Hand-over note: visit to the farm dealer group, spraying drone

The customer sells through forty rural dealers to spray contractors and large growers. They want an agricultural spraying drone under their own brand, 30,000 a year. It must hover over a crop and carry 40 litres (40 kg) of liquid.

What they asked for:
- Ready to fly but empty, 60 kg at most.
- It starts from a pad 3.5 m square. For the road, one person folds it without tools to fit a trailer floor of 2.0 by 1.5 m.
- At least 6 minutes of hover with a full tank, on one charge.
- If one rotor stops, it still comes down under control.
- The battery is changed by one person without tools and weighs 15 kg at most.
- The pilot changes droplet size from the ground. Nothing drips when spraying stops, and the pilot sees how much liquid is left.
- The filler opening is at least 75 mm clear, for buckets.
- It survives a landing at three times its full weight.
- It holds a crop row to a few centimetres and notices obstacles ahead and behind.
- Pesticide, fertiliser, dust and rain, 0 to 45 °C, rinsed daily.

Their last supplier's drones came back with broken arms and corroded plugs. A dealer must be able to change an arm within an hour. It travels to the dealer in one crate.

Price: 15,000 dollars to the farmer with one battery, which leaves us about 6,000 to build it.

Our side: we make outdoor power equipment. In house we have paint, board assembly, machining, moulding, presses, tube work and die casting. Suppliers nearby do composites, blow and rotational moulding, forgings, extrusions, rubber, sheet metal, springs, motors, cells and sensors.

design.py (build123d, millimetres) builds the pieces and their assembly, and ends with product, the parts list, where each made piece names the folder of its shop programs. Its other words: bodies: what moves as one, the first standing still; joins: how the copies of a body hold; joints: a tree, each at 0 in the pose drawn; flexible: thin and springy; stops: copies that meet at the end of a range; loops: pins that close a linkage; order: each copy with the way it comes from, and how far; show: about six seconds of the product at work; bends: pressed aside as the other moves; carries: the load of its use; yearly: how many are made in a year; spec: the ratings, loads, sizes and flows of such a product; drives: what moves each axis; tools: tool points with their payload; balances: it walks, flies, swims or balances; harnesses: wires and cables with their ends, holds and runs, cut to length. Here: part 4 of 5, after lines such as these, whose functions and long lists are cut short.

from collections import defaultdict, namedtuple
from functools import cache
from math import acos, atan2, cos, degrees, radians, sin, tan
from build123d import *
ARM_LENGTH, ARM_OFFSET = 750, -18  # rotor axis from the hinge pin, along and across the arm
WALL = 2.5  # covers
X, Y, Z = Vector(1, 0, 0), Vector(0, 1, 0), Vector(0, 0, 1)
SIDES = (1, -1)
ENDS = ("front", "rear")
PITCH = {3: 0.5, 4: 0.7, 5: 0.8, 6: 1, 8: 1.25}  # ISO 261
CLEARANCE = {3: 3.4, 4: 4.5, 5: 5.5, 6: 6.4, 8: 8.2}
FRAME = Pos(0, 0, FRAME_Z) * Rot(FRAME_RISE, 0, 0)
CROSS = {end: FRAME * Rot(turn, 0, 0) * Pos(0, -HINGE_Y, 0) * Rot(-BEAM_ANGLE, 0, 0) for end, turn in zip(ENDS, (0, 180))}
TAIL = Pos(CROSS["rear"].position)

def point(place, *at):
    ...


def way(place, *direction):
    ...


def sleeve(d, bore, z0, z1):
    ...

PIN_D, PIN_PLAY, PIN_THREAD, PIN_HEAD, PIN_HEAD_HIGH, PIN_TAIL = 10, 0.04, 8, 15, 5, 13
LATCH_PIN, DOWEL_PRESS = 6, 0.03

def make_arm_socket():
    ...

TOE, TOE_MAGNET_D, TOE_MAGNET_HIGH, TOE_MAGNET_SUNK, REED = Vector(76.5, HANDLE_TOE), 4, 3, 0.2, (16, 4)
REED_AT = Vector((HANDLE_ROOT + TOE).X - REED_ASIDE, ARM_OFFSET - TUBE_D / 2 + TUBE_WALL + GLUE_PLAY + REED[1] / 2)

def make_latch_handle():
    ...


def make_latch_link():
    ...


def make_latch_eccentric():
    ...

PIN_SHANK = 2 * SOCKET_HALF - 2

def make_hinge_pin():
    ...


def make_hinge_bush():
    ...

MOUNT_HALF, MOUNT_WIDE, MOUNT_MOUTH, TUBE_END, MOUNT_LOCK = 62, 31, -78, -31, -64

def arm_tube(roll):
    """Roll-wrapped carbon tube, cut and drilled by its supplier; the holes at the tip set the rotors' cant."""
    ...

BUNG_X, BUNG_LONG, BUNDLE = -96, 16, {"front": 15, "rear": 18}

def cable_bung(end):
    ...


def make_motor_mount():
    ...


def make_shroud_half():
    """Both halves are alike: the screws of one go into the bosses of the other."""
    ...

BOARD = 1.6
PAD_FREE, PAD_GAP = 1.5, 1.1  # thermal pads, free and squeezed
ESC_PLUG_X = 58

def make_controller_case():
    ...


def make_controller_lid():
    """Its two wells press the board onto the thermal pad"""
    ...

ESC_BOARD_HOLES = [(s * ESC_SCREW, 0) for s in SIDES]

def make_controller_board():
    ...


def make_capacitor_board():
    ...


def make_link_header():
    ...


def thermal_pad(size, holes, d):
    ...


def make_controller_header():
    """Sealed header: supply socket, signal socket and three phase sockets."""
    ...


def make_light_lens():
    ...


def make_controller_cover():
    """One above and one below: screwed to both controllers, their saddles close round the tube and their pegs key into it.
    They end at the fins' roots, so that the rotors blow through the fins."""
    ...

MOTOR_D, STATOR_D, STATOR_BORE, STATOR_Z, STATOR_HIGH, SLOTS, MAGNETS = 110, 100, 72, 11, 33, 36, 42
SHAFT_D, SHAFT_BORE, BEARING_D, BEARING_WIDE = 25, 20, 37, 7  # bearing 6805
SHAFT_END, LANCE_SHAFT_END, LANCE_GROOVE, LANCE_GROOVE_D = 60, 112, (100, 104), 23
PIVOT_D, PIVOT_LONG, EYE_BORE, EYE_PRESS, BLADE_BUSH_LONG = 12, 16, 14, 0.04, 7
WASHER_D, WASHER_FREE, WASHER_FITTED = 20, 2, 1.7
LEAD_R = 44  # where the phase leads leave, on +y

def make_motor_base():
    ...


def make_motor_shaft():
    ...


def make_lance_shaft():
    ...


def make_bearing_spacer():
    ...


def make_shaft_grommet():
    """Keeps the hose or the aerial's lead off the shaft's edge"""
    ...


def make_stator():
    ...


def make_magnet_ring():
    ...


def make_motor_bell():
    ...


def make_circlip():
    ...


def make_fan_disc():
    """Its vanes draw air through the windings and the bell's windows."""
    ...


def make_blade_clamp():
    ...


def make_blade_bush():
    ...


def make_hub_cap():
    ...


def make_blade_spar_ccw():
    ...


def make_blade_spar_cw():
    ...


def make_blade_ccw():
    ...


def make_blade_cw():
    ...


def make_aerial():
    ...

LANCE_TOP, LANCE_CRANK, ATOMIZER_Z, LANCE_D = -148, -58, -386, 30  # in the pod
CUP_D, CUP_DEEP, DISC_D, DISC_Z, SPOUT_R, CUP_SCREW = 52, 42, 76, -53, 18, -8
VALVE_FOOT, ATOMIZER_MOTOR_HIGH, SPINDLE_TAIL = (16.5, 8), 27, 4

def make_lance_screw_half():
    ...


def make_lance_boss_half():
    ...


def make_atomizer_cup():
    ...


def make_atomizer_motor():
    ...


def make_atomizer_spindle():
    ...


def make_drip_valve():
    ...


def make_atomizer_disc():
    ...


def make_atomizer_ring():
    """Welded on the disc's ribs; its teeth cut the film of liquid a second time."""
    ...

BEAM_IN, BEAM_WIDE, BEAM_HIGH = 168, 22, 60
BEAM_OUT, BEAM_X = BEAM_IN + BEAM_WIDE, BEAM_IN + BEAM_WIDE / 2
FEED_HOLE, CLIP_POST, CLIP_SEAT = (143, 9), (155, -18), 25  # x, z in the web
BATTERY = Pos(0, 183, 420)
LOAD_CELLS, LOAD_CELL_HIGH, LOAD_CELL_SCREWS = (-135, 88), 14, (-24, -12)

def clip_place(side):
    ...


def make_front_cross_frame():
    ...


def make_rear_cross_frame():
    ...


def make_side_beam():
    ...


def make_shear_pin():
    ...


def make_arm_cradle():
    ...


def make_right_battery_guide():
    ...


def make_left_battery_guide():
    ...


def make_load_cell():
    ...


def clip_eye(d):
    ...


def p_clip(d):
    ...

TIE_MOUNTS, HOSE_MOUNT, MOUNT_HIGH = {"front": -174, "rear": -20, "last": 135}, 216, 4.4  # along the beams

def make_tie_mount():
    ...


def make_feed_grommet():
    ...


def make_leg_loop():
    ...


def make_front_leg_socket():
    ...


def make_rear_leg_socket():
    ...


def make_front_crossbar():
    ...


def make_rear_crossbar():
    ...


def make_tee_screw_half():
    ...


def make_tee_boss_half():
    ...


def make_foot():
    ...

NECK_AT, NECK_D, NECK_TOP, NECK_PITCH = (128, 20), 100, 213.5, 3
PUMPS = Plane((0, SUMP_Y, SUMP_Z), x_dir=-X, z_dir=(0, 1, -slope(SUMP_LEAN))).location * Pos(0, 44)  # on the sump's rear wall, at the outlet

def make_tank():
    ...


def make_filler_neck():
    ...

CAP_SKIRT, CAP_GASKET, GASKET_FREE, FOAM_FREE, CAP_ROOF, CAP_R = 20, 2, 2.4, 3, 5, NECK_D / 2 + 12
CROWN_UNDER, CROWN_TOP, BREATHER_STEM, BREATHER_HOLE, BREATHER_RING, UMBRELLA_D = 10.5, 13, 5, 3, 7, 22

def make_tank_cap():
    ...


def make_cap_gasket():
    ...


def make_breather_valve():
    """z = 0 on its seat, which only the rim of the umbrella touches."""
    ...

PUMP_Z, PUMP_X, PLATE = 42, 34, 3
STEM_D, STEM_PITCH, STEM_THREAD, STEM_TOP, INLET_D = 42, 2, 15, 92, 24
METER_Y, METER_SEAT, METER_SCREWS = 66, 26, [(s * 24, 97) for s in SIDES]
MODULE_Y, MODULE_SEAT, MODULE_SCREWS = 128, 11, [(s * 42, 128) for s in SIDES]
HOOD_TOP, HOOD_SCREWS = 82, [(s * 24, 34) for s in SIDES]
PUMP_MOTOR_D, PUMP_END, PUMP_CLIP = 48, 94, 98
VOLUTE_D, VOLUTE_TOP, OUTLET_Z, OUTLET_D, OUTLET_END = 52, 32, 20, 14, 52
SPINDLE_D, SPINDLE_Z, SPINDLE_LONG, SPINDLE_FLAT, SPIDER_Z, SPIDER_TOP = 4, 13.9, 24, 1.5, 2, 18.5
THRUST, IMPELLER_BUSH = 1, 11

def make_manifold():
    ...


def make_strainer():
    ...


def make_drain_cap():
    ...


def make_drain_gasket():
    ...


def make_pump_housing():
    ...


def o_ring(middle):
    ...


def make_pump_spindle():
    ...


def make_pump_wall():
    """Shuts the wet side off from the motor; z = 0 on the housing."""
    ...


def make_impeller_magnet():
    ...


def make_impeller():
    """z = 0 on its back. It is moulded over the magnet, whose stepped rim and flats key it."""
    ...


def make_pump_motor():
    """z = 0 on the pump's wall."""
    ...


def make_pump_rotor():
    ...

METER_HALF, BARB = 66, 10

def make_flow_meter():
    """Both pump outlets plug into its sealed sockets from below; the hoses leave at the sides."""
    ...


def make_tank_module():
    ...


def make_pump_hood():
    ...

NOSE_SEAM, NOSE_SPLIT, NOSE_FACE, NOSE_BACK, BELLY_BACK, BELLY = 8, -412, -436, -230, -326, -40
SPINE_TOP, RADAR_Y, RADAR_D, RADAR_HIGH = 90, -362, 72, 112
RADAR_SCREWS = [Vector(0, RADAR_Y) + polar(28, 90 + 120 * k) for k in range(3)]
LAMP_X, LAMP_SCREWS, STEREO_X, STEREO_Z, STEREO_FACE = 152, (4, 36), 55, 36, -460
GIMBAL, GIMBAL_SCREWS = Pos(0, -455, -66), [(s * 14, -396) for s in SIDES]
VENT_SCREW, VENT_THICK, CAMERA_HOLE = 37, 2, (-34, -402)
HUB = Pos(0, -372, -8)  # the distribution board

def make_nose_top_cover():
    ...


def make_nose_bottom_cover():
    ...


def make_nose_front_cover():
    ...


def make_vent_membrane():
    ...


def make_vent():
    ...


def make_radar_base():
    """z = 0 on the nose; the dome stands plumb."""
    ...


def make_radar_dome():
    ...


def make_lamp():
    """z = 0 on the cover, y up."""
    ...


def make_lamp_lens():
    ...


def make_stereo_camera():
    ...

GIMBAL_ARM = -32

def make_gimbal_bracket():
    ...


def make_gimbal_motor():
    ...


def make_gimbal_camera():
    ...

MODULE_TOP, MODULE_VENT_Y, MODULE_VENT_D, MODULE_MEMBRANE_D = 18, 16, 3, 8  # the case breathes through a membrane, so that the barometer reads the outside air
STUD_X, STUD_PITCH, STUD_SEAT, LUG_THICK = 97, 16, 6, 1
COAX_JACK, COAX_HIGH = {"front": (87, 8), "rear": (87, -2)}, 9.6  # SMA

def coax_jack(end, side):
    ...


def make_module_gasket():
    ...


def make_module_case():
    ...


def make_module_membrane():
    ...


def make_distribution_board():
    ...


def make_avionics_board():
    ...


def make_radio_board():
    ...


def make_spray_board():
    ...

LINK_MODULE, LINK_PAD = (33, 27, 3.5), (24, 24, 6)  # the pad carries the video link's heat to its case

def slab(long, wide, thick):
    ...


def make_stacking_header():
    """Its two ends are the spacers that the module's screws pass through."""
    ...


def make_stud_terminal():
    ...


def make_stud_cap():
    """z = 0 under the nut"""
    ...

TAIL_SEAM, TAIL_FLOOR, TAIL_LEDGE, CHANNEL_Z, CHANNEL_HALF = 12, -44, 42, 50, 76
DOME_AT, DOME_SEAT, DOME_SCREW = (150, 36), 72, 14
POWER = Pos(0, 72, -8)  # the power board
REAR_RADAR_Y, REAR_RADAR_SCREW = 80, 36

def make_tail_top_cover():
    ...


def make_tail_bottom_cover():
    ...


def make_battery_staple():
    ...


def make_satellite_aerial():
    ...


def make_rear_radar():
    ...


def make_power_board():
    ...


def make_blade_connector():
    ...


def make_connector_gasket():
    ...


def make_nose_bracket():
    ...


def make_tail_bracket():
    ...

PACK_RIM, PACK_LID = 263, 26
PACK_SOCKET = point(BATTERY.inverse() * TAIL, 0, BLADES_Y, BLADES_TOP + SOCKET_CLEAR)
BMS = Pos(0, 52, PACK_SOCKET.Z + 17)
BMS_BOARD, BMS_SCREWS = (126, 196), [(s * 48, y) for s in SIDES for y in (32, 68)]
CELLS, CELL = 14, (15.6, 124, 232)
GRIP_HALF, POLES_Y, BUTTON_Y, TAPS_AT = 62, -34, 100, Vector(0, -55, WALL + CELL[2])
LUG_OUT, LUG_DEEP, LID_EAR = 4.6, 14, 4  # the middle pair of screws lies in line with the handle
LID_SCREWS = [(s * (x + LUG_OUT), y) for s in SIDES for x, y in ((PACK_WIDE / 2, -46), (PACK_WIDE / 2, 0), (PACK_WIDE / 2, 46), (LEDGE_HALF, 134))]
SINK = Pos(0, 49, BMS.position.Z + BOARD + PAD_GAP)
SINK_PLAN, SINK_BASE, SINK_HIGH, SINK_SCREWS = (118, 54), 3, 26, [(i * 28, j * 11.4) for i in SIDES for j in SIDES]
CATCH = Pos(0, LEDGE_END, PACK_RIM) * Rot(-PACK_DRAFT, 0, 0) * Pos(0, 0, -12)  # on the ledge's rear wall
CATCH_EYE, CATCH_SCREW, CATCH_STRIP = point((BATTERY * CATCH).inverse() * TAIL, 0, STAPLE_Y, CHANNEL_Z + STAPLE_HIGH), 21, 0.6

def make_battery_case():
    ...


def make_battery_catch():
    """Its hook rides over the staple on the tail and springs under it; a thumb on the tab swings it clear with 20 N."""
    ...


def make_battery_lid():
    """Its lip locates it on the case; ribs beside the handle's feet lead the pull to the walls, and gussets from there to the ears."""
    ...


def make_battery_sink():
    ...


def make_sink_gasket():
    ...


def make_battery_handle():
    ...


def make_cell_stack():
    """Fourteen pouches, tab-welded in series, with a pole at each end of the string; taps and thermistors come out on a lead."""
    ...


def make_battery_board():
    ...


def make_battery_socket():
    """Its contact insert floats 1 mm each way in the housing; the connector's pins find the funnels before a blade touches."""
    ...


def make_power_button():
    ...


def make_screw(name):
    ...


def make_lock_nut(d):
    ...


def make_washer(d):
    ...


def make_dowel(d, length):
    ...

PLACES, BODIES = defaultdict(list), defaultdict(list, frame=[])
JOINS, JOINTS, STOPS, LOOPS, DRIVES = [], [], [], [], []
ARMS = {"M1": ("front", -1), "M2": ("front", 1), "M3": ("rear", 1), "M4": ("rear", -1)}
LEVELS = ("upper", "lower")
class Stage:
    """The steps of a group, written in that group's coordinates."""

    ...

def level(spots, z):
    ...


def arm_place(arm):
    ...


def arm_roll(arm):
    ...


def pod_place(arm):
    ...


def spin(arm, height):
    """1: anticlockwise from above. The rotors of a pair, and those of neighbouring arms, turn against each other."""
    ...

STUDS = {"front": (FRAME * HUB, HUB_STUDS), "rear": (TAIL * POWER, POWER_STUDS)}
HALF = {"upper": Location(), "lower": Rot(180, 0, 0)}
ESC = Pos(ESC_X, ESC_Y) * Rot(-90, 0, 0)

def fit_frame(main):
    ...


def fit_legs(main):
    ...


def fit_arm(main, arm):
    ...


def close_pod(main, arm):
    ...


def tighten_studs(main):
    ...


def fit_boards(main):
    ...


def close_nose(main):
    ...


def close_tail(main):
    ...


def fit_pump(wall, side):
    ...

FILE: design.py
def fit_tank(main):
    load = main.aside("spray tank", FRAME)
    tank = load.put("Tank", rests=[f"Load cell-{k + 1}" for k in range(4)])
    wall = load.at(PUMPS)
    wall.put("Manifold", weld=tank)
    wall.put("Strainer", travel=100)
    wall.put("Drain gasket", Pos(0, 0, STEM_TOP))
    for side in SIDES:
        fit_pump(wall, side)
    wall.put("Flow meter", come=Y, travel=12)
    wall.screws("TAPPING 2.9x9.5", level(METER_SCREWS, METER_SEAT + 3))
    wall.put("Tank module")
    wall.screws("TAPPING 2.9x9.5", level(MODULE_SCREWS, MODULE_SEAT + 3))
    wall.put("Pump hood", travel=60)
    wall.screws("TAPPING 2.9x9.5", level(HOOD_SCREWS, 43))
    wall.put("Drain cap", Pos(0, 0, STEM_TOP))
    neck = load.at(Pos(*NECK_AT, NECK_TOP))
    neck.put("Filler neck", weld=tank)
    neck.put("Cap gasket")
    lid = neck.aside("vented cap")
    cap = lid.put("Tank cap")
    lid.put("Breather valve", Pos(0, 0, CROWN_UNDER), -Z, snap=cap)
    neck.take(lid)
    main.take(load, way(FRAME, Z), 420)


def fit_battery(main):
    pack = main.aside("battery pack", BATTERY, "battery")
    case = pack.put("Battery case")
    catch = pack.at(CATCH)
    catch.put("Battery catch", come=Y)
    catch.screws("ISO7380 M3x8", [(s * CATCH_SCREW, CATCH_STRIP, 0) for s in SIDES], Y)
    catch.nuts(3, [(s * CATCH_SCREW, -WALL, 0) for s in SIDES], -Y)
    cells = pack.put("Cell stack", travel=280, glue=case)
    card = pack.aside("battery electronics")
    board = card.put("Battery board", BMS, solder=cells)
    card.put("Battery socket", Pos(PACK_SOCKET), -Z, solder=board)
    card.put("Power button", Pos(0, BUTTON_Y), solder=board)
    cooler = card.at(SINK)
    cooler.put("Sink pad", Pos(0, 0, -PAD_GAP))
    sink = cooler.put("Battery sink")
    cooler.screws("ISO7380 M3x8", level(SINK_SCREWS, -PAD_GAP - BOARD), -Z)
    cooler.put("Sink gasket", Pos(0, 0, SINK_BASE), glue=sink)
    pack.take(card)
    pack.at(BMS).screws("TAPPING 2.9x9.5", level(BMS_SCREWS, BOARD))
    lid = pack.aside("battery top", Pos(0, 0, PACK_RIM))
    lid.put("Battery lid")
    lid.put("Battery handle", Pos(0, 0, PACK_LID) * Plane.XZ.location)
    lid.screws("TAPPING 4.2x16", [(s * GRIP_HALF, 0, PACK_LID - WALL) for s in SIDES], -Z)
    pack.take(lid)
    pack.screws("TAPPING 4.2x16", level(LID_SCREWS, PACK_RIM + LID_EAR))
    main.take(pack, travel=360)
    JOINTS.append({"name": "battery", "type": "slide", "on": "frame", "moves": "battery", "at": BATTERY.position, "axis": Z, "range": [0, 360], "comes_out": True})
    STOPS.append({"joint": "battery", "at": 0, "between": [case, "Right battery guide-1"]})


MAIN = Stage("drone")
fit_frame(MAIN)
fit_boards(MAIN)
for arm in ARMS:
    fit_arm(MAIN, arm)
tighten_studs(MAIN)
close_nose(MAIN)
close_tail(MAIN)
fit_legs(MAIN)
fit_tank(MAIN)
for arm in ARMS:
    close_pod(MAIN, arm)
fit_battery(MAIN)


# ---------------------------------------------------------------- wiring
# 52.2 V, 230 A in hover, 360 A at the motors' rating: cells (450 A fuse link), battery board (switch, precharge, trip at a short), blade connector, power board;
#   from there to the rear arms, the tank (5 A fuse), the atomizers (2 A fuses) and, by a feed along each beam, to the distribution board and the front arms.
# Each small rail has its own fuse and 100 V converter, which gives 1 A and limits it:
#   12 V for the three modules, through diodes from CORE in the nose or SPARE in the tail; no sensor or lamp hangs on it;
#   12 V for the front radar, for the rear radar and for the cameras, and 24 V for the lamps, all off until the flight controller turns them on.
# Each lift motor has its speed controller and three phase leads. The controllers have a CAN bus of their own, at 500 kbit/s, and each a pulse line
#   from the flight controller, which arms it and backs up the throttle. No pulses start until the reed switches of all four latches, in series, are closed.
# Pumps, atomizers and the camera's servo hold their own drivers, and share a second CAN bus with sensors and battery.
# That second bus passes the battery's blades, so each of its lines has a 60 V TVS at the connector of the battery, avionics and spray boards.
# The battery's button switches the drone; the remote control stops the rotors. The boards are varnished, and plugs on them are packed with contact grease.

HOVER_AMPS = 28  # each motor, at 90 kg; the boards' copper then warms by 10 K, and by 30 K in a climb at the motors' rating


def bus(rail):
    return [rail, "CANH", "CANL", "GND"]


def throttle(arm, height):
    return [f"PULSE{2 * list(ARMS).index(arm) + LEVELS.index(height) + 1}", *MOTOR_BUS, "GND"]


MOTOR_BUS, BRIDGE = ["MOTOR_H", "MOTOR_L"], ["EXC", "SIG_P", "SIG_N", "GND"]
CAMERA = ["CAMERAS", "CANH", "CANL", "VIDEO_P", "VIDEO_N", "GND"]
LATCHES = {"M1": ["LATCH_A", "LATCH_B"], "M2": ["LATCH_B", "LATCH_C"], "M3": ["LATCH_C", "LATCH_D"], "M4": ["LATCH_D", "GND"]}
LINKS = {1: ["LATCH_C", *MOTOR_BUS, *(f"PULSE{k}" for k in range(5, 9)), "GND"], -1: ["SPARE", "CANH", "CANL", "GNSS_TX", "GNSS_RX", "PPS", "SENSORS_ON", "GND"]}
TAPS = ["TS3", "TS2", "TS1", *(f"TAP{k}" for k in range(CELLS - 1, 0, -1))]
BOARDS = {"front": "Distribution board-1", "rear": "Power board-1"}
COLOURS = ["red", "white", "blue", "yellow", "green", "brown", "grey"]
SIGNAL, SIGNAL_D, COAX_D, HOSE_D = "4x0.14 twisted-pair flex cable", 3.4, 2.5, 8


def plug(place, on, by, at, out, row=None, **words):
    return {"on": on, "by": by, "at": point(place, at), "out": way(place, out)} | ({"row": way(place, row)} if row else {}) | words


def hold(place, at, along, **words):
    return {"at": point(place, at), "along": way(place, along)} | words


def led(place, *spots):
    return [point(place, spot) for spot in spots]


def socket(where, number, **words):
    return {"board": BOARDS[where], "ref": f"J{number}", "keyed": "label and length"} | words


def coax(where, side):
    return plug(STUDS[where][0], BOARDS[where], "SMA", (*coax_jack(where, side), BOARD + COAX_HIGH), Z)


def cable(start, finish, nets, amps, first=1, kind=SIGNAL, d=SIGNAL_D):
    cores = [[net, str(first + k), str(1 + k), colour, amps if k in (0, len(nets) - 1) else 0.02] for k, (net, colour) in enumerate(zip(nets, COLOURS[: len(nets) - 1] + ["black"]))]
    return {"kind": kind, "d": d, "from": start, "to": finish, "cores": cores}


def rings(where, row, side):
    board, rows = STUDS[where]
    terminal = f"Stud terminal-{4 * ENDS.index(where) + 2 * SIDES.index(side) + list(rows).index(row) + 1}"
    return {f"{where} {pole}": plug(board, terminal, "ring M5", (side * STUD_X, rows[row] + s * STUD_PITCH / 2, BOARD + STUD_SEAT), X * side, Z) for pole, s in zip(("plus", "minus"), SIDES)}


def arm_harness(arm):
    """The arm is wired and tried on the bench; once it is pinned to the frame, its tails are plugged in at the board."""
    (where, side), number = ARMS[arm], list(ARMS).index(arm)
    root, cross, board, k = arm_place(arm), CROSS[where], STUDS[where][0], SIDES.index(side)
    pod, cut, clip = root * pod_place(arm), CUTS[where], f"{where.title()} cable clip-{number % 2 + 1}"
    ends = rings(where, "arm", side) | {"bus": socket(where, 1 + k)}
    holds = {
        "clip": hold(cross, point(clip_place(side), clip_eye(BUNDLE[where])), X * side, by=clip, after=clip),
        "bung": hold(pod, X * BUNG_X, X, by=f"{where.title()} cable bung-{number % 2 + 1}"),
    }
    runs = [
        [f"{where} plus", cut["plus"], "clip"], [f"{where} minus", cut["minus"], "clip"],
        ["bus", cut["bus"], *led(board, (side * 100, STUDS[where][1]["arm"], 29)), "clip"],
        {"via": ["clip", cut["tube"], *led(root, (0, -30, 0), (70, ARM_OFFSET, 0), (400, ARM_OFFSET, 0)), "bung"], "cover": "braid"},
    ]
    wires, cables = [], []
    for n, height in enumerate(LEVELS):
        half, header = pod * HALF[height], f"Controller header-{2 * number + n + 1}"
        ends[f"{height} supply"] = plug(half * ESC, header, "XT90", (ESC_PLUG_X, 3, 12), X, Y, fitted_in_place=True, keyed="label")
        ends[f"{height} signal"] = plug(half * ESC, header, "JST GH 4", (ESC_PLUG_X, 19.5, 10), X, Y, keyed="label")
        runs += [
            ["bung", CUTS["supply"], *led(half, (-24, 6, 4), (-8, 22, 2), (-24, 39, 0)), f"{height} supply"],
            ["bung", CUTS["signal"], *led(half, (-26, 9, -8), (-11, 23, -14), (-26, 37, -19)), f"{height} signal"],
        ]
        wires += [[net, f"{where} {pole}.1", f"{height} supply.{pin}", f"AWG10 silicone {colour}", HOVER_AMPS] for net, pole, pin, colour in (("+52V", "plus", 1, "red"), ("GND", "minus", 2, "black"))]
        cables.append(cable("bus", f"{height} signal", throttle(arm, height), 0.02, 1 + 4 * n))
    ends["latch"] = plug(root, f"Latch switch-{number + 1}", "lead", REED_AT - X * REED[0] / 2, -X)
    runs.append(["clip", cut["latch"], *led(root, (0, -30, 13), (70, ARM_OFFSET - 10, 12)), "latch"])
    cables.append(cable("bus", "latch", LATCHES[arm], 0.01, 9, "2x0.08 flex cable", 2.2))
    down = led(pod, (-40, 0, -4), (-12, 0, -15), (0, 0, -45), (0, 0, -90))
    if where == "front":
        ends |= {"radio": coax(where, side), "aerial": plug(pod, f"Aerial-{number + 1}", "lead", Z * (16 - MOUNT_HALF - SHAFT_END), Z)}
        runs += [["radio", CUTS["radio"], *led(board, (side * 106, 22, 46)), "clip"], ["bung", CUTS["aerial"], *down, "aerial"]]
        cables.append({"kind": "coax RG316", "d": COAX_D, "from": "radio", "to": "aerial"})
    else:
        head = pod * Pos(LANCE_CRANK, 0, ATOMIZER_Z)
        ends |= {
            "meter": plug(FRAME * PUMPS, "Flow meter-1", "fitting", (-side * (METER_HALF + BARB), METER_Y + 6, PUMP_Z), X * -side, after="@spray tank"),
            "valve": plug(head, f"Drip valve-{number - 1}", "fitting", Z * 3, Z, after=f"@spray head {arm}"),
            "drive": socket(where, 3 + k),
            "disc": plug(head, f"Atomizer motor-{number - 1}", "lead", (-15, 0, -20), Z, after=f"@spray head {arm}"),
        }
        holds["beam"] = hold(FRAME, (side * BEAM_X, HOSE_MOUNT, -BEAM_HIGH / 2 - MOUNT_HIGH - HOSE_D / 2), Y, tie=f"Tie mount-{4 * k + 4}")
        holds["lance"] = hold(pod, (LANCE_CRANK / 2, 0, -295), (LANCE_CRANK, 0, -90))
        runs += [
            ["meter", CUTS["hose"], *hose_way(side), "beam", CUTS["hose end"], *led(cross, (side * 150, 4, 46), (side * 115, -18, 46), (side * 108, -33, 22), (side * 130, -36, 3)), "clip"],
            ["drive", CUTS["drive"], *led(board, (side * 95, -14, 32)), "clip"],
            ["bung", CUTS["lance"], *down, *led(pod, Z * -235), "lance"], ["lance", CUTS["valve"], "valve"], ["lance", CUTS["disc"], *led(head, (-9, 0, 22), (-15, 0, 0)), "disc"],
        ]
        cables += [{"kind": "black PU hose 8x6", "d": HOSE_D, "from": "meter", "to": "valve"}, cable("drive", "disc", bus(f"DISC_{k}"), 1.7, kind="4x0.2 twisted-pair flex cable", d=3.8)]
    for name in ends.keys() & {f"{where} plus", f"{where} minus", "bus", "radio", "drive"}:
        ends[name]["after"] = f"Lock nut M6-{number + 1}"
    return {"name": f"Arm {arm}", "after": f"Latch eccentric-{number + 1}", "ends": ends, "holds": holds, "runs": runs, "wires": wires, "cables": cables}


def hose_way(side):
    """Up the tank's rear corner to the beam."""
    return [Vector(side * x, y, z) for x, y, z in ((130, 132, 345), (165, 145, 440), (177, 165, 525))]


def phase_harness(arm, height):
    half, number = arm_place(arm) * pod_place(arm) * HALF[height], 2 * list(ARMS).index(arm) + LEVELS.index(height) + 1
    ends = {
        "winding": plug(half, f"Stator-{number}", "lead", (0, LEAD_R, MOUNT_HALF + STATOR_Z - 4), -Z, X, pitch=5),
        "bridge": plug(half * ESC, f"Controller header-{number}", "bullet", (ESC_PLUG_X, -17, 13), X, Z, pitch=7, amps=80, mm2=4),
    }
    wires = [[phase, f"winding.{k}", f"bridge.{k}", f"AWG12 silicone {colour}", 35] for k, (phase, colour) in enumerate(zip("UVW", ("red", "yellow", "black")), 1)]
    return {"name": f"Phases {arm} {height}", "after": f"@{height} controller {arm}", "ends": ends, "runs": [["winding", CUTS["phases"], *led(half, (-9, 43, 27)), "bridge"]], "wires": wires}


def feed_harness(side):
    k, x = SIDES.index(side), side * (BEAM_IN - MOUNT_HIGH - 8)
    ends = rings("front", "feed", side) | rings("rear", "feed", side) | {"scale": socket("front", 5 + k)}
    holds = {f"{where} tie": hold(FRAME, (x, y, 0), -Y, tie=f"Tie mount-{4 * k + n}") for n, (where, y) in enumerate(TIE_MOUNTS.items(), 1)}
    holds |= {"rear fork": hold(TAIL, (side * 147, 62, -8), -Y), "front fork": hold(FRAME, (side * 138, -345, 24), -Y)}
    through = {where: [point(CROSS[where], side * FEED_HOLE[0], y, FEED_HOLE[1]) for y in (-12, 12)] for where in ENDS}
    runs = [
        *[[f"{where} {pole}", CUTS[where][f"feed {pole}"], f"{where} fork"] for where in ENDS for pole in ("plus", "minus")],
        {"via": ["rear fork", CUTS["rear"]["feed"], *through["rear"], "last tie", CUTS["beam"], "rear tie", CUTS["beam"], "front tie", CUTS["front"]["feed"], *through["front"][::-1], "front fork"], "cover": "braid"},
        ["front fork", CUTS["scale"], *led(FRAME * HUB, (side * 110, -34, 32)), "scale"],
    ]
    wires = [[net, f"rear {pole}.1", f"front {pole}.1", f"AWG6 silicone {colour}", 2 * HOVER_AMPS + 1] for net, pole, colour in (("+52V", "plus", "red"), ("GND", "minus", "black"))]
    cables = []
    for n, (where, y) in enumerate(zip(ENDS, LOAD_CELLS)):
        ends[f"{where} cell"] = plug(FRAME, f"Load cell-{2 * k + n + 1}", "lead", (side * (BEAM_X - 9), y - 4 * SIDES[n], BEAM_HIGH / 2 + 3.5), X * -side)
        runs.append([f"{where} cell", CUTS[where]["cell"], f"{where} tie"])
        cables.append(cable("scale", f"{where} cell", BRIDGE, 0.01, 1 + 4 * n, "4x0.08 screened cable", 2.6))
    ends |= {"tail": socket("rear", 13 + k), "nose": socket("front", 13 + k)}
    runs += [["tail", CUTS["rear"]["link"], *led(TAIL * POWER, (side * 100, 20, 28)), "rear fork"], ["front fork", CUTS["front"]["link"], *led(FRAME * HUB, (side * 104, -12, 38)), "nose"]]
    cables.append(cable("tail", "nose", LINKS[side], 0.7 if side < 0 else 0.02, kind="8x0.14 twisted-pair cable", d=4.4))
    return {"name": f"{'Right' if side > 0 else 'Left'} feed", "after": "@power unit", "ends": ends, "holds": holds, "runs": runs, "wires": wires, "cables": cables}


def lead(name, after, start, finish, length, via, line):
    return {"name": name, "after": after, "ends": {"a": start, "b": finish}, "runs": [["a", length, *via, "b"]], "cables": [line]}


def unit_leads():
    wall, lamp_z, module = FRAME * PUMPS, sum(LAMP_SCREWS) / 2, "Tank module-1"
    thick = {"kind": "4x0.2 twisted-pair cable", "d": 3.8}
    yield lead("Radar", "@nose top", socket("front", 11), plug(FRAME, "Radar base-1", "lead", (0, RADAR_Y, SPINE_TOP), -Z), CUTS["radar"], [], cable("a", "b", bus("RADAR"), 1, **thick))
    yield lead("Camera", "@nose bottom", socket("front", 12), plug(FRAME * GIMBAL, "Gimbal motor-1", "lead", (-25, 13, 0), Y), CUTS["camera"],
               led(FRAME, (*CAMERA_HOLE, BELLY)), cable("a", "b", CAMERA, 0.35, kind="6x0.08 twisted-pair flex cable"))
    yield lead("Rear radar", "@power unit", socket("rear", 9), plug(TAIL, "Rear radar-1", "lead", (0, REAR_RADAR_Y, TAIL_FLOOR), Z), CUTS["rear radar"], [], cable("a", "b", bus("RADAR"), 0.35))
    yield lead("Flow meter", "Tank module-1", plug(wall, module, "M8 4", (16, MODULE_Y, MODULE_SEAT + 18), Z), plug(wall, "Flow meter-1", "lead", (56, METER_Y + 22, 48), Y), CUTS["meter"],
               led(wall, (54, 122, 60), (36, 132, 82)), cable("a", "b", bus("METER"), 0.2))
    yield lead("Tank", "@power unit", socket("rear", 8), plug(wall, module, "M12 4", (-14, MODULE_Y, MODULE_SEAT + 18), Z, after="@spray tank"), CUTS["tank"],
               [*led(TAIL * POWER, (80, 2, 42), (118, -12, 0), (116, -28, -50)), Vector(100, 320, 440), Vector(40, 250, 345)], cable("a", "b", bus("TANK"), 4, kind="4x0.5 twisted-pair cable", d=5.4))
    for k, (side, name) in enumerate(zip(SIDES, ("Right", "Left"))):
        yield lead(f"{name} lamp", "@nose bottom", socket("front", 7 + k), plug(FRAME, f"Lamp-{k + 1}", "lead", (side * LAMP_X, NOSE_FACE, lamp_z), Y), CUTS["lamp"],
                   led(FRAME, (side * 125, -412, 40)), cable("a", "b", ["LAMPS", "GND"], 0.33, kind="2x0.14 cable", d=2.8))
        yield lead(f"{name} eye", "@nose bottom", socket("front", 9 + k), plug(FRAME, f"Stereo camera-{k + 1}", "lead", (side * STEREO_X, STEREO_FACE + 28, STEREO_Z), Y), CUTS["eye"],
                   led(FRAME, (side * 40, -400, 55)), cable("a", "b", bus("CAMERAS"), 0.1))
        yield lead(f"{name} satellite aerial", "@tail bottom", coax("rear", side), plug(TAIL, f"Satellite aerial-{k + 1}", "lead", (side * DOME_AT[0], DOME_AT[1], DOME_SEAT), -Z), CUTS["satellite"],
                   led(TAIL, (side * 104, 80, 46)), {"kind": "coax RG178", "d": 1.8, "from": "a", "to": "b"})
        yield lead(f"{name} pump", "Tank module-1", plug(wall, module, "M8 4", (-side * 36, MODULE_Y + 10, MODULE_SEAT + 11), X * -side, keyed="label"),
                   plug(wall, f"Pump motor-{2 - k}", "lead", (-side * 112, PUMP_MOTOR_D / 2, PUMP_Z), Y), CUTS["pump"], led(wall, (-side * 104, 80, 22)), cable("a", "b", bus("PUMP"), 2, **thick))


def tap_harness():
    ends = {"cells": plug(BATTERY, "Cell stack-1", "lead", TAPS_AT, Z, X, pitch=2), "monitor": {"board": "Battery board-1", "ref": "J3"}}
    wires = [[net, f"cells.{k}", f"monitor.{k}", f"AWG26 silicone {'white' if net.startswith('TS') else 'red'}", 0.05] for k, net in enumerate(TAPS, 1)]
    return {"name": "Cell taps", "after": "@battery electronics", "ends": ends, "runs": [["cells", CUTS["taps"], *led(BATTERY, (0, -53, 268), (0, -36, 280)), "monitor"]], "wires": wires}


CUTS = {  # free lengths
    "front": {"plus": 52, "minus": 64, "bus": 110, "tube": 752, "feed plus": 54, "feed minus": 73, "feed": 185, "cell": 65, "link": 100, "latch": 210},
    "rear": {"plus": 53, "minus": 49, "bus": 125, "tube": 752, "feed plus": 64, "feed minus": 52, "feed": 216, "cell": 135, "link": 122, "latch": 235},
    "supply": 165, "signal": 175, "radio": 115, "aerial": 190, "hose": 335, "hose end": 205, "drive": 130, "lance": 390, "valve": 97, "disc": 130, "phases": 110, "beam": 156, "scale": 120,
    "radar": 100, "camera": 80, "rear radar": 90, "meter": 150, "tank": 530, "lamp": 100, "eye": 110, "satellite": 128, "pump": 140, "taps": 80,
}
HARNESSES = [*map(feed_harness, SIDES), *map(arm_harness, ARMS), *(phase_harness(arm, height) for arm in ARMS for height in LEVELS), *unit_leads(), tap_harness()]


def copies(piece, shape):
    return [place * shape for place in PLACES[piece]]


def thread(male, d, pitch, start, end):
    return {"male": male, "d": d, "pitch": pitch, "from": start, "to": end}


def tapped(spots, depth):
    return [thread(False, 3, PITCH[3], at, at + depth) for at in spots]


def running(turns):
    rotors = {f"{height} rotor {arm}": 360 * turns * spin(arm, height) for arm in ARMS for height in LEVELS}
    return rotors | {name: 360 * turns for name in ("left pump", "right pump", "atomizer M3", "atomizer M4")}


if __name__ == "__main__":
    assembly = Compound(children=[
        *copies("Front cross frame", make_front_cross_frame()),  # Front cross frame
        *copies("Rear cross frame", make_rear_cross_frame()),  # Rear cross frame
        *copies("Side beam", make_side_beam()),  # Side beam
        *copies("Shear pin", make_shear_pin()),  # Shear pin
        *copies("Tie mount", make_tie_mount()),  # Tie mount
        *copies("Load cell", make_load_cell()),  # Load cell
        *copies("Right battery guide", make_right_battery_guide()),  # Right battery guide
        *copies("Left battery guide", make_left_battery_guide()),  # Left battery guide
        *copies("Arm cradle", make_arm_cradle()),  # Arm cradle
        *copies("Feed grommet", make_feed_grommet()),  # Feed grommet
        *copies("Nose bracket", make_nose_bracket()),  # Nose bracket
        *copies("Tail bracket", make_tail_bracket()),  # Tail bracket
        *copies("Distribution board", make_distribution_board()),  # Distribution board
        *copies("Stud terminal", make_stud_terminal()),  # Stud terminal
        *copies("Stud cap", make_stud_cap()),  # Stud cap
        *copies("Stacking header", make_stacking_header()),  # Stacking header
        *copies("Radio board", make_radio_board()),  # Radio board
        *copies("Video link", slab(*LINK_MODULE)),  # Video link
        *copies("Link pad", slab(*LINK_PAD)),  # Link pad
        *copies("Module gasket", make_module_gasket()),  # Module gasket
        *copies("Module case", make_module_case()),  # Module case
        *copies("Module membrane", make_module_membrane()),  # Module membrane
        *copies("Avionics board", make_avionics_board()),  # Avionics board
        *copies("Spray board", make_spray_board()),  # Spray board
        *copies("Power board", make_power_board()),  # Power board
        *copies("Blade connector", make_blade_connector()),  # Blade connector
        *copies("Connector gasket", make_connector_gasket()),  # Connector gasket
        *copies("Arm tube M1", arm_tube(arm_roll("M1"))),  # Arm tube M1
        *copies("Arm socket", make_arm_socket()),  # Arm socket
        *copies("Front cable bung", cable_bung("front")),  # Front cable bung
        *copies("Motor mount", make_motor_mount()),  # Motor mount
        *copies("Motor base", make_motor_base()),  # Motor base
        *copies("Motor shaft", make_motor_shaft()),  # Motor shaft
        *copies("Stator", make_stator()),  # Stator
        *copies("Shaft grommet", make_shaft_grommet()),  # Shaft grommet
        *copies("Motor bell", make_motor_bell()),  # Motor bell
        *copies("Magnet ring", make_magnet_ring()),  # Magnet ring
        *copies("Bearing outer ring", sleeve(BEARING_D, 28.9, 0, BEARING_WIDE)),  # Bearing outer ring
        *copies("Bearing inner ring", sleeve(28.8, SHAFT_D, 0, BEARING_WIDE)),  # Bearing inner ring
        *copies("Bearing spacer", make_bearing_spacer()),  # Bearing spacer
        *copies("Fan disc", make_fan_disc()),  # Fan disc
        *copies("Circlip", make_circlip()),  # Circlip
        *copies("Controller case", make_controller_case()),  # Controller case
        *copies("Thermal pad", thermal_pad((84, 40), ESC_BOARD_HOLES, 4)),  # Thermal pad
        *copies("Controller board", make_controller_board()),  # Controller board
        *copies("Controller header", make_controller_header()),  # Controller header
        *copies("Link header", make_link_header()),  # Link header
        *copies("Capacitor board", make_capacitor_board()),  # Capacitor board
        *copies("Controller lid", make_controller_lid()),  # Controller lid
        *copies("Light lens", make_light_lens()),  # Light lens
        *copies("Controller cover", make_controller_cover()),  # Controller cover
        *copies("Latch handle", make_latch_handle()),  # Latch handle
        *copies("Latch magnet", sleeve(TOE_MAGNET_D, 0, 0, TOE_MAGNET_HIGH)),  # Latch magnet
        *copies("Latch switch", slab(*REED, REED[1])),  # Latch switch
        *copies("Handle pin", make_dowel(LATCH_PIN, 22)),  # Handle pin
        *copies("Latch link", make_latch_link()),  # Latch link
        *copies("Knee pin", make_dowel(LATCH_PIN, 30)),  # Knee pin
        *copies("Latch eccentric", make_latch_eccentric()),  # Latch eccentric
        *copies("Hinge bush", make_hinge_bush()),  # Hinge bush
        *copies("Hinge pin", make_hinge_pin()),  # Hinge pin
        *copies("Front cable clip", p_clip(BUNDLE["front"])),  # Front cable clip
        *copies("Arm tube M2", arm_tube(arm_roll("M2"))),  # Arm tube M2
        *copies("Arm tube M3", arm_tube(arm_roll("M3"))),  # Arm tube M3
        *copies("Rear cable bung", cable_bung("rear")),  # Rear cable bung
        *copies("Lance shaft", make_lance_shaft()),  # Lance shaft
        *copies("Rear cable clip", p_clip(BUNDLE["rear"])),  # Rear cable clip
        *copies("Arm tube M4", arm_tube(arm_roll("M4"))),  # Arm tube M4
        *copies("Nose top cover", make_nose_top_cover()),  # Nose top cover
        *copies("Radar base", make_radar_base()),  # Radar base
        *copies("Radar dome", make_radar_dome()),  # Radar dome
        *copies("Vent", make_vent()),  # Vent
        *copies("Vent membrane", make_vent_membrane()),  # Vent membrane
        *copies("Nose bottom cover", make_nose_bottom_cover()),  # Nose bottom cover
        *copies("Gimbal bracket", make_gimbal_bracket()),  # Gimbal bracket
        *copies("Gimbal motor", make_gimbal_motor()),  # Gimbal motor
        *copies("Gimbal camera", make_gimbal_camera()),  # Gimbal camera
        *copies("Nose front cover", make_nose_front_cover()),  # Nose front cover
        *copies("Lamp", make_lamp()),  # Lamp
        *copies("Lamp lens", make_lamp_lens()),  # Lamp lens
        *copies("Stereo camera", make_stereo_camera()),  # Stereo camera
        *copies("Tail bottom cover", make_tail_bottom_cover()),  # Tail bottom cover
        *copies("Rear radar", make_rear_radar()),  # Rear radar
        *copies("Tail top cover", make_tail_top_cover()),  # Tail top cover
        *copies("Satellite aerial", make_satellite_aerial()),  # Satellite aerial
        *copies("Leg loop", make_leg_loop()),  # Leg loop
        *copies("Front leg socket", make_front_leg_socket()),  # Front leg socket
        *copies("Rear leg socket", make_rear_leg_socket()),  # Rear leg socket
        *copies("Foot", make_foot()),  # Foot
        *copies("Front crossbar", make_front_crossbar()),  # Front crossbar
        *copies("Tee boss half", make_tee_boss_half()),  # Tee boss half
        *copies("Tee screw half", make_tee_screw_half()),  # Tee screw half
        *copies("Rear crossbar", make_rear_crossbar()),  # Rear crossbar
        *copies("Tank", make_tank()),  # Tank
        *copies("Manifold", make_manifold()),  # Manifold
        *copies("Strainer", make_strainer()),  # Strainer
        *copies("Drain gasket", make_drain_gasket()),  # Drain gasket
        *copies("Pump housing", make_pump_housing()),  # Pump housing

        *copies("Pump wall", make_pump_wall()),  # Pump wall
        *copies("Pump spindle", make_pump_spindle()),  # Pump spindle
        *copies("Thrust washer", sleeve(9, SPINDLE_D + 0.1, 0, THRUST)),  # Thrust washer
        *copies("Inlet seal", o_ring(INLET_D + 1.6)),  # Inlet seal
        *copies("Pump clip", p_clip(PUMP_MOTOR_D)),  # Pump clip
        *copies("Pump seal", o_ring(VOLUTE_D - 1.6)),  # Pump seal
        *copies("Impeller", make_impeller()),  # Impeller
        *copies("Impeller magnet", make_impeller_magnet()),  # Impeller magnet
        *copies("Pump motor", make_pump_motor()),  # Pump motor
        *copies("Pump rotor", make_pump_rotor()),  # Pump rotor
        *copies("Flow meter", make_flow_meter()),  # Flow meter
        *copies("Tank module", make_tank_module()),  # Tank module
        *copies("Pump hood", make_pump_hood()),  # Pump hood
        *copies("Drain cap", make_drain_cap()),  # Drain cap
        *copies("Filler neck", make_filler_neck()),  # Filler neck
        *copies("Cap gasket", make_cap_gasket()),  # Cap gasket
        *copies("Tank cap", make_tank_cap()),  # Tank cap
        *copies("Breather valve", make_breather_valve()),  # Breather valve
        *copies("Shroud half", make_shroud_half()),  # Shroud half
        *copies("Blade spacer", sleeve(PIVOT_D, CLEARANCE[8], 0, PIVOT_LONG)),  # Blade spacer
        *copies("Blade washer", sleeve(WASHER_D, PIVOT_D - 0.5, 0, WASHER_FREE)),  # Blade washer
        *copies("Blade bush", make_blade_bush()),  # Blade bush
        *copies("Blade spar CCW", make_blade_spar_ccw()),  # Blade spar CCW
        *copies("Blade CCW", make_blade_ccw()),  # Blade CCW
        *copies("Blade clamp", make_blade_clamp()),  # Blade clamp
        *copies("Hub cap", make_hub_cap()),  # Hub cap
        *copies("Blade spar CW", make_blade_spar_cw()),  # Blade spar CW
        *copies("Blade CW", make_blade_cw()),  # Blade CW
        *copies("Aerial", make_aerial()),  # Aerial
        *copies("Atomizer cup", make_atomizer_cup()),  # Atomizer cup
        *copies("Atomizer motor", make_atomizer_motor()),  # Atomizer motor
        *copies("Atomizer spindle", make_atomizer_spindle()),  # Atomizer spindle
        *copies("Drip valve", make_drip_valve()),  # Drip valve
        *copies("Atomizer disc", make_atomizer_disc()),  # Atomizer disc
        *copies("Atomizer ring", make_atomizer_ring()),  # Atomizer ring
        *copies("Lance boss half", make_lance_boss_half()),  # Lance boss half
        *copies("Lance screw half", make_lance_screw_half()),  # Lance screw half
        *copies("Battery staple", make_battery_staple()),  # Battery staple
        *copies("Battery catch", make_battery_catch()),  # Battery catch
        *copies("Battery case", make_battery_case()),  # Battery case
        *copies("Cell stack", make_cell_stack()),  # Cell stack
        *copies("Battery board", make_battery_board()),  # Battery board
        *copies("Sink pad", thermal_pad(SINK_PLAN, SINK_SCREWS, 7)),  # Sink pad
        *copies("Battery sink", make_battery_sink()),  # Battery sink
        *copies("Sink gasket", make_sink_gasket()),  # Sink gasket
        *copies("Battery socket", make_battery_socket()),  # Battery socket
        *copies("Power button", make_power_button()),  # Power button
        *copies("Battery lid", make_battery_lid()),  # Battery lid
        *copies("Battery handle", make_battery_handle()),  # Battery handle
        *copies("Washer M4", make_washer(4)),  # Washer M4
        *copies("Washer M6", make_washer(6)),  # Washer M6
        *copies("Lock nut M3", make_lock_nut(3)),  # Lock nut M3
        *copies("Lock nut M4", make_lock_nut(4)),  # Lock nut M4
        *copies("Lock nut M5", make_lock_nut(5)),  # Lock nut M5
        *copies("Lock nut M6", make_lock_nut(6)),  # Lock nut M6
        *copies("Lock nut M8", make_lock_nut(8)),  # Lock nut M8
        *copies("Screw ISO4762 M3x14", make_screw("ISO4762 M3x14")),  # Screw ISO4762 M3x14
        *copies("Screw ISO4762 M4x10", make_screw("ISO4762 M4x10")),  # Screw ISO4762 M4x10
        *copies("Screw ISO4762 M4x25", make_screw("ISO4762 M4x25")),  # Screw ISO4762 M4x25
        *copies("Screw ISO4762 M5x10", make_screw("ISO4762 M5x10")),  # Screw ISO4762 M5x10
        *copies("Screw ISO4762 M5x14", make_screw("ISO4762 M5x14")),  # Screw ISO4762 M5x14
        *copies("Screw ISO4762 M6x60", make_screw("ISO4762 M6x60")),  # Screw ISO4762 M6x60
        *copies("Screw ISO7380 M3x10", make_screw("ISO7380 M3x10")),  # Screw ISO7380 M3x10
        *copies("Screw ISO7380 M3x12", make_screw("ISO7380 M3x12")),  # Screw ISO7380 M3x12
        *copies("Screw ISO7380 M3x16", make_screw("ISO7380 M3x16")),  # Screw ISO7380 M3x16
        *copies("Screw ISO7380 M3x6", make_screw("ISO7380 M3x6")),  # Screw ISO7380 M3x6
        *copies("Screw ISO7380 M3x8", make_screw("ISO7380 M3x8")),  # Screw ISO7380 M3x8
        *copies("Screw ISO7380 M4x14", make_screw("ISO7380 M4x14")),  # Screw ISO7380 M4x14
        *copies("Screw ISO7380 M4x35", make_screw("ISO7380 M4x35")),  # Screw ISO7380 M4x35
        *copies("Screw ISO7380 M5x40", make_screw("ISO7380 M5x40")),  # Screw ISO7380 M5x40
        *copies("Screw ISO7380 M5x8", make_screw("ISO7380 M5x8")),  # Screw ISO7380 M5x8
        *copies("Screw ISO7380 M6x35", make_screw("ISO7380 M6x35")),  # Screw ISO7380 M6x35
        *copies("Screw ISO7380 M8x30", make_screw("ISO7380 M8x30")),  # Screw ISO7380 M8x30
        *copies("Screw TAPPING 2.2x6.5", make_screw("TAPPING 2.2x6.5")),  # Screw TAPPING 2.2x6.5
        *copies("Screw TAPPING 2.9x13", make_screw("TAPPING 2.9x13")),  # Screw TAPPING 2.9x13
        *copies("Screw TAPPING 2.9x9.5", make_screw("TAPPING 2.9x9.5")),  # Screw TAPPING 2.9x9.5
        *copies("Screw TAPPING 3.5x13", make_screw("TAPPING 3.5x13")),  # Screw TAPPING 3.5x13
        *copies("Screw TAPPING 4.2x16", make_screw("TAPPING 4.2x16")),  # Screw TAPPING 4.2x16
        *copies("Screw TAPPING 4.2x38", make_screw("TAPPING 4.2x38")),  # Screw TAPPING 4.2x38
    ])

product = {
    "name": "Coaxial agricultural spraying drone, 40 litres",
    "yearly": 30000,
    "pieces": {
        "Front cross frame": {"folder": "front_cross_frame", "material": "aluminium A380", "finish": "black paint"},
        "Rear cross frame": {"folder": "rear_cross_frame", "material": "aluminium A380", "finish": "black paint"},
        "Side beam": {"folder": "side_beam", "material": "aluminium 6061-T6", "finish": "black paint"},
        "Right battery guide": {"folder": "right_battery_guide", "material": "PA6-GF30", "finish": "black plastic"},
        "Left battery guide": {"folder": "left_battery_guide", "material": "PA6-GF30", "finish": "black plastic"},
        "Arm cradle": {"folder": "arm_cradle", "material": "TPU", "finish": "black plastic"},
        "Nose bracket": {"folder": "nose_bracket", "material": "aluminium A380", "finish": "aluminium"},
        "Tail bracket": {"folder": "tail_bracket", "material": "aluminium A380", "finish": "aluminium"},
        "Distribution board": {"folder": "distribution_board", "material": "FR4", "finish": "green"},
        "Radio board": {"folder": "radio_board", "material": "FR4", "finish": "green"},
        "Module gasket": {"folder": "module_gasket", "material": "foam", "finish": "black rubber"},
        "Module case": {"folder": "module_case", "material": "aluminium A380", "finish": "black paint"},
        "Avionics board": {"folder": "avionics_board", "material": "FR4", "finish": "green"},
        "Spray board": {"folder": "spray_board", "material": "FR4", "finish": "green"},
        "Power board": {"folder": "power_board", "material": "FR4", "finish": "green"},
        "Arm socket": {"folder": "arm_socket", "material": "aluminium A380", "finish": "black paint"},
        "Motor mount": {"folder": "motor_mount", "material": "aluminium A380", "finish": "aluminium"},
        "Motor base": {"folder": "motor_base", "material": "aluminium A380", "finish": "black paint"},
        "Motor shaft": {"folder": "motor_shaft", "material": "stainless steel 303", "finish": "stainless steel"},
        "Motor bell": {"folder": "motor_bell", "material": "aluminium A380", "finish": "black paint"},
        "Bearing spacer": {"folder": "bearing_spacer", "material": "aluminium 6061-T6", "finish": "aluminium"},
        "Fan disc": {"folder": "fan_disc", "material": "PA6-GF30", "finish": "black plastic"},
        "Controller case": {"folder": "controller_case", "material": "aluminium A380", "finish": "black paint"},
        "Controller board": {"folder": "controller_board", "material": "FR4", "finish": "green"},
        "Capacitor board": {"folder": "capacitor_board", "material": "FR4", "finish": "green"},
        "Controller lid": {"folder": "controller_lid", "material": "PA6-GF30", "finish": "black plastic"},
        "Light lens": {"folder": "light_lens", "material": "PC", "finish": "clear"},
        "Controller cover": {"folder": "controller_cover", "material": "PA6-GF30", "finish": "dark grey plastic"},
        "Latch handle": {"folder": "latch_handle", "material": "aluminium A380", "finish": "black paint"},
        "Latch link": {"folder": "latch_link", "material": "aluminium A380", "finish": "black paint"},
        "Latch eccentric": {"folder": "latch_eccentric", "material": "stainless steel 303", "finish": "stainless steel"},
        "Hinge pin": {"folder": "hinge_pin", "material": "bolt steel 23MnB4", "finish": "zinc steel", "threads": [thread(True, PIN_THREAD, PITCH[PIN_THREAD], Z * -(PIN_SHANK + 1.5), Z * -(PIN_SHANK + PIN_TAIL))]},
        "Lance shaft": {"folder": "lance_shaft", "material": "stainless steel 303", "finish": "stainless steel"},
        "Nose top cover": {"folder": "nose_top_cover", "material": "PC-ABS", "finish": "#8f949b plastic"},
        "Vent": {"folder": "vent", "material": "PA6-GF30", "finish": "black plastic"},
        "Nose bottom cover": {"folder": "nose_bottom_cover", "material": "PC-ABS", "finish": "#8f949b plastic"},
        "Gimbal bracket": {"folder": "gimbal_bracket", "material": "PA6-GF30", "finish": "dark grey plastic"},
        "Nose front cover": {"folder": "nose_front_cover", "material": "PC-ABS", "finish": "#8f949b plastic"},
        "Tail bottom cover": {"folder": "tail_bottom_cover", "material": "PC-ABS", "finish": "#8f949b plastic"},
        "Tail top cover": {"folder": "tail_top_cover", "material": "PC-ABS", "finish": "#8f949b plastic"},
        "Connector gasket": {"folder": "connector_gasket", "material": "foam", "finish": "black rubber"},
        "Leg loop": {"folder": "leg_loop", "material": "aluminium 6061-T6", "finish": "black paint"},
        "Front leg socket": {"folder": "front_leg_socket", "material": "aluminium A380", "finish": "black paint"},
        "Rear leg socket": {"folder": "rear_leg_socket", "material": "aluminium A380", "finish": "black paint"},
        "Foot": {"folder": "foot", "material": "TPU", "finish": "black plastic"},
        "Front crossbar": {"folder": "front_crossbar", "material": "aluminium 6061-T6", "finish": "black paint"},
        "Tee boss half": {"folder": "tee_boss_half", "material": "PA6-GF30", "finish": "black plastic"},
        "Tee screw half": {"folder": "tee_screw_half", "material": "PA6-GF30", "finish": "black plastic"},
        "Rear crossbar": {"folder": "rear_crossbar", "material": "aluminium 6061-T6", "finish": "black paint"},
        "Tank": {"folder": "tank", "material": "HDPE", "finish": "#e9e8df plastic"},
        "Manifold": {"folder": "manifold", "material": "HDPE", "finish": "black plastic", "threads": [thread(True, STEM_D, STEM_PITCH, Z * STEM_TOP, Z * (STEM_TOP - 12))]},
        "Pump housing": {"folder": "pump_housing", "material": "PP-GF30", "finish": "black plastic"},
        "Pump wall": {"folder": "pump_wall", "material": "PP-GF30", "finish": "black plastic"},
        "Impeller": {"folder": "impeller", "material": "PP-GF30", "finish": "black plastic"},
        "Pump hood": {"folder": "pump_hood", "material": "PP", "finish": "black plastic"},
        "Drain cap": {"folder": "drain_cap", "material": "PP", "finish": "black plastic", "threads": [thread(False, STEM_D, STEM_PITCH, Z * 2, Z * -11)]},
        "Filler neck": {"folder": "filler_neck", "material": "HDPE", "finish": "#e9e8df plastic", "threads": [thread(True, NECK_D, NECK_PITCH, Vector(), Z * -17)]},
        "Tank cap": {"folder": "tank_cap", "material": "PP", "finish": "black plastic", "threads": [thread(False, NECK_D, NECK_PITCH, Z * CAP_GASKET, Z * (2 - CAP_SKIRT))]},
        "Shroud half": {"folder": "shroud_half", "material": "PA6-GF30", "finish": "black plastic"},
        "Blade spar CCW": {"folder": "blade_spar_ccw", "material": "PA6-GF30", "finish": "black plastic"},
        "Blade CCW": {"folder": "blade_ccw", "material": "PA6-GF30", "finish": "black plastic"},
        "Blade clamp": {"folder": "blade_clamp", "material": "aluminium A380", "finish": "black paint"},
        "Hub cap": {"folder": "hub_cap", "material": "TPU", "finish": "black plastic"},
        "Blade spar CW": {"folder": "blade_spar_cw", "material": "PA6-GF30", "finish": "black plastic"},
        "Blade CW": {"folder": "blade_cw", "material": "PA6-GF30", "finish": "black plastic"},
        "Atomizer cup": {"folder": "atomizer_cup", "material": "PA6-GF30", "finish": "black plastic"},
        "Atomizer disc": {"folder": "atomizer_disc", "material": "acetal (POM)", "finish": "black plastic"},
        "Atomizer ring": {"folder": "atomizer_ring", "material": "acetal (POM)", "finish": "black plastic"},
        "Lance boss half": {"folder": "lance_boss_half", "material": "PA6-GF30", "finish": "black plastic"},
        "Lance screw half": {"folder": "lance_screw_half", "material": "PA6-GF30", "finish": "black plastic"},
        "Battery case": {"folder": "battery_case", "material": "PC-ABS V0", "finish": "dark grey plastic"},
        "Battery board": {"folder": "battery_board", "material": "FR4", "finish": "green"},
        "Battery sink": {"folder": "battery_sink", "material": "aluminium A380", "finish": "black paint"},
        "Sink gasket": {"folder": "sink_gasket", "material": "foam", "finish": "black rubber"},
        "Battery lid": {"folder": "battery_lid", "material": "PC-ABS V0", "finish": "dark grey plastic"},
        "Battery handle": {"folder": "battery_handle", "material": "PA6-GF30", "finish": "dark grey plastic"},
        "Tie mount": {"bought": "self-adhesive cable tie mount 19 x 19", "material": "ABS", "finish": "black plastic", "grams": 0.7},
        "Shear pin": {"bought": "slotted spring pin ISO 13337 8 x 24, light duty, 24 kN", "material": "stainless spring steel", "finish": "stainless steel", "grams": 3.1},
        "Load cell": {"bought": "beam load cell 30 kg with load plate", "material": "aluminium", "finish": "aluminium", "grams": 38},
        "Feed grommet": {"bought": "rubber grommet 22 x 16, 3 mm panel", "material": "rubber EPDM", "finish": "black rubber", "grams": 1},
        "Stud terminal": {"bought": "board terminal with two M5 studs, 160 A", "material": "PBT and brass", "finish": "brass", "grams": 16, "threads": [thread(True, 5, PITCH[5], (0, s * STUD_PITCH / 2, STUD_SEAT), (0, s * STUD_PITCH / 2, STUD_SEAT + 9)) for s in SIDES]},
        "Stacking header": {"bought": "board-to-board connector 2 x 12 with spacers", "material": "LCP", "finish": "black plastic", "grams": 3},
        "Stud cap": {"bought": "insulating cap for an M5 nut", "material": "silicone", "finish": "black rubber", "grams": 0.4},
        "Video link": {"bought": "OFDM video and control link module, two aerials, 2.4 GHz, 20 Mbit/s, USB and serial, 3.3 V 4 W", "material": "FR4 and tinplate", "finish": "tin-plated steel", "grams": 7},
        "Link pad": {"bought": "thermal pad 24 x 24 x 6", "material": "silicone", "finish": "grey rubber", "grams": 8},
        "Module membrane": {"bought": f"self-adhesive vent membrane on polyester backing {MODULE_MEMBRANE_D} mm round, IP67", "material": "PET", "finish": "black plastic", "grams": 0.02},
        "Vent membrane": {"bought": "self-adhesive vent membrane on polyester backing 62 x 20, IP67", "material": "PET", "finish": "black plastic", "grams": 0.3},
        "Latch switch": {"bought": "potted reed switch 16 x 4 x 4 with lead, normally open, 100 V 0.5 A", "material": "PA66", "finish": "black plastic", "grams": 0.6},
        "Latch magnet": {"bought": "disc magnet 4 x 3, N42", "material": "neodymium", "finish": "nickel", "grams": 0.3},
        "Blade connector": {"bought": "battery blade connector, 14 blades 12 x 1, with mounting ears, 450 A, 650 A for 30 s", "material": "PBT and copper", "finish": "brass", "grams": 190},
        "Arm tube M1": {"bought": "carbon fibre tube 50 x 46 x 663, drilled", "material": "carbon fibre", "finish": "#26272a plastic", "grams": 310},
        "Front cable bung": {"bought": "slit foam cable bung 48 x 15 x 16", "material": "foam", "finish": "black rubber", "grams": 3},
        "Stator": {"bought": "frameless outrunner motor 100 x 33, 48 rpm/V, 52 V 4000 W", "material": "electrical steel and copper", "finish": "copper", "grams": 590},
        "Magnet ring": {"bought": "frameless outrunner motor 100 x 33, 48 rpm/V, 52 V 4000 W", "material": "steel and neodymium magnets", "finish": "dark grey paint", "grams": 260},
        "Shaft grommet": {"bought": "rubber edge bush for a 20 bore, 16 inside", "material": "rubber EPDM", "finish": "black rubber", "grams": 2},
        "Bearing outer ring": {"bought": "BEARING 6805"},
        "Bearing inner ring": {"bought": "BEARING 6805"},
        "Circlip": {"bought": "shaft circlip DIN 471 25 x 1.2, groove 23.9 x 1.3", "material": "spring steel", "finish": "blackened steel", "grams": 2, "flexible": True},
        "Thermal pad": {"bought": "thermal pad 84 x 40 x 1.5", "material": "silicone", "finish": "grey rubber", "grams": 12},
        "Link header": {"bought": "board-to-board power header, two brass pillars 4 x 15, 60 A", "material": "PBT and brass", "finish": "brass", "grams": 3.6},
        "Controller header": {"bought": "sealed connector header: XT90, JST GH 4 and three 5.5 mm bullet sockets", "material": "PBT and brass", "finish": "black plastic", "grams": 22},
        "Handle pin": {"bought": "ISO2338 6x22"},
        "Knee pin": {"bought": "ISO2338 6x30"},
        "Hinge bush": {"bought": "flanged composite bush 10 x 12 x 12, flange 18", "material": "mild steel strip with sintered bronze and PTFE lining", "finish": "tin-plated steel", "grams": 4.2},
        "Front cable clip": {"bought": "nylon P-clip 15 x 10", "material": "PA66", "finish": "black plastic", "grams": 1},
        "Arm tube M2": {"bought": "carbon fibre tube 50 x 46 x 663, drilled", "material": "carbon fibre", "finish": "#26272a plastic", "grams": 310},
        "Arm tube M3": {"bought": "carbon fibre tube 50 x 46 x 663, drilled", "material": "carbon fibre", "finish": "#26272a plastic", "grams": 310},
        "Rear cable bung": {"bought": "slit foam cable bung 48 x 18 x 16", "material": "foam", "finish": "black rubber", "grams": 3},
        "Rear cable clip": {"bought": "nylon P-clip 18 x 10", "material": "PA66", "finish": "black plastic", "grams": 1.2},
        "Arm tube M4": {"bought": "carbon fibre tube 50 x 46 x 663, drilled", "material": "carbon fibre", "finish": "#26272a plastic", "grams": 310},
        "Radar base": {"bought": "phased-array radar 24 GHz, 12 V 12 W", "material": "aluminium", "finish": "dark grey paint", "grams": 150, "threads": tapped([at - Y * RADAR_Y for at in RADAR_SCREWS], Z * 8)},
        "Radar dome": {"bought": "phased-array radar 24 GHz, 12 V 12 W", "material": "PC", "finish": "#8f949b plastic", "grams": 130},
        "Gimbal motor": {"bought": "camera on a tilt servo motor, 12 V 4 W", "material": "aluminium", "finish": "dark grey paint", "grams": 25, "threads": tapped([Vector(GIMBAL_ARM, s * 7) for s in SIDES], X * 6)},
        "Gimbal camera": {"bought": "camera on a tilt servo motor, 12 V 4 W", "material": "aluminium", "finish": "dark grey paint", "grams": 45},
        "Lamp": {"bought": "twin LED spotlight 24 V 8 W", "material": "aluminium", "finish": "dark grey paint", "grams": 40, "threads": tapped([Y * s * 16 for s in SIDES], Z * 7)},
        "Lamp lens": {"bought": "twin LED spotlight 24 V 8 W", "material": "PC", "finish": "chrome", "grams": 2},
        "Stereo camera": {"bought": "vision camera with its processor in a 14 mm barrel, 12 V 1 W", "material": "aluminium", "finish": "black paint", "grams": 10},
        "Rear radar": {"bought": "rear and downward radar 24 GHz, 12 V 4 W", "material": "PC", "finish": "dark grey plastic", "grams": 120, "threads": tapped([X * s * REAR_RADAR_SCREW for s in SIDES], Z * -8)},
        "Satellite aerial": {"bought": "RTK GNSS helix antenna", "material": "PC", "finish": "#8f949b plastic", "grams": 35, "threads": tapped([Y * s * DOME_SCREW for s in SIDES], Z * 8)},
        "Strainer": {"bought": "strainer cartridge 30 x 91, 50 mesh, with end seals", "material": "PP and stainless steel", "finish": "stainless steel", "grams": 12},
        "Drain gasket": {"bought": "flat gasket 41.6 x 32 x 2.4, 50 Shore A", "material": "rubber FKM", "finish": "black rubber", "grams": 1.4},
        "Pump spindle": {"bought": "ceramic pump shaft 4 x 24 with flat", "material": "alumina", "finish": "white ceramic", "grams": 1.2},
        "Thrust washer": {"bought": "ceramic thrust washer 4.1 x 9 x 1", "material": "alumina", "finish": "white ceramic", "grams": 0.2},
        "Inlet seal": {"bought": "ORING 24x2", "material": "rubber FKM"},
        "Pump clip": {"bought": "P-clip 48 x 10", "material": "stainless steel", "finish": "stainless steel", "grams": 18},
        "Pump seal": {"bought": "ORING 48x2", "material": "rubber FKM"},
        "Impeller magnet": {"bought": "encapsulated pump magnet 36 x 4.5, six poles, with graphite bush", "material": "neodymium", "finish": "nickel", "grams": 28},
        "Pump motor": {"bought": "brushless pump motor with driver and coupling magnet, IP67, 52 V 100 W", "material": "aluminium", "finish": "black paint", "grams": 190},
        "Pump rotor": {"bought": "brushless pump motor with driver and coupling magnet, IP67, 52 V 100 W", "material": "steel", "finish": "steel", "grams": 60},
        "Flow meter": {"bought": "two-channel electromagnetic flow meter, 12 V 2 W", "material": "PP", "finish": "black plastic", "grams": 190},
        "Tank module": {"bought": "potted tank sensor module 12 to 60 V 1 W", "material": "PBT", "finish": "black plastic", "grams": 120},
        "Cap gasket": {"bought": "flat gasket 99.6 x 86 x 3, closed-cell", "material": "foam", "finish": "black rubber", "grams": 2},
        "Breather valve": {"bought": "rubber umbrella valve 22 mm, opens at 5 mbar", "material": "rubber FKM", "finish": "black rubber", "grams": 1},
        "Blade spacer": {"bought": f"spacer sleeve {PIVOT_D} x {CLEARANCE[8]} x {PIVOT_LONG}", "material": "stainless steel", "finish": "stainless steel", "grams": 7.6},
        "Blade washer": {"bought": f"rubber washer 11.5 x {WASHER_D} x {WASHER_FREE}, 55 Shore A", "material": "rubber EPDM", "finish": "black rubber", "grams": 0.5},
        "Blade bush": {"bought": "flanged composite bush 12 x 14 x 7, flange 20", "material": "mild steel strip with sintered bronze and PTFE lining", "finish": "tin-plated steel", "grams": 3.3},
        "Aerial": {"bought": "rod antenna 2.4 and 5.8 GHz", "material": "plastic", "finish": "black plastic", "grams": 24},
        "Atomizer motor": {"bought": "sealed brushless motor 27 x 27 with driver, 52 V 90 W", "material": "aluminium", "finish": "black paint", "grams": 55, "threads": tapped([Y * s * 8 for s in SIDES], Z * 6)},
        "Atomizer spindle": {"bought": "sealed brushless motor 27 x 27 with driver, 52 V 90 W", "material": "stainless steel", "finish": "stainless steel", "grams": 7, "threads": [thread(True, 4, PITCH[4], Z * (DISC_Z + CUP_DEEP), Z * (DISC_Z + CUP_DEEP - 6))]},
        "Drip valve": {"bought": "centrifugal anti-drip valve for a 4 mm spindle, shut at rest, open from 2000 rpm", "material": "PP", "finish": "black plastic", "grams": 12, "threads": tapped([Vector(*VALVE_FOOT, -ATOMIZER_MOTOR_HIGH)], Z * 7.5)},
        "Cell stack": {"bought": "lithium pouch cells 14S, 52.2 V 30 Ah, with tap lead, thermistors and a 450 A fuse link", "material": "lithium polymer", "finish": "aluminium", "grams": 10700},
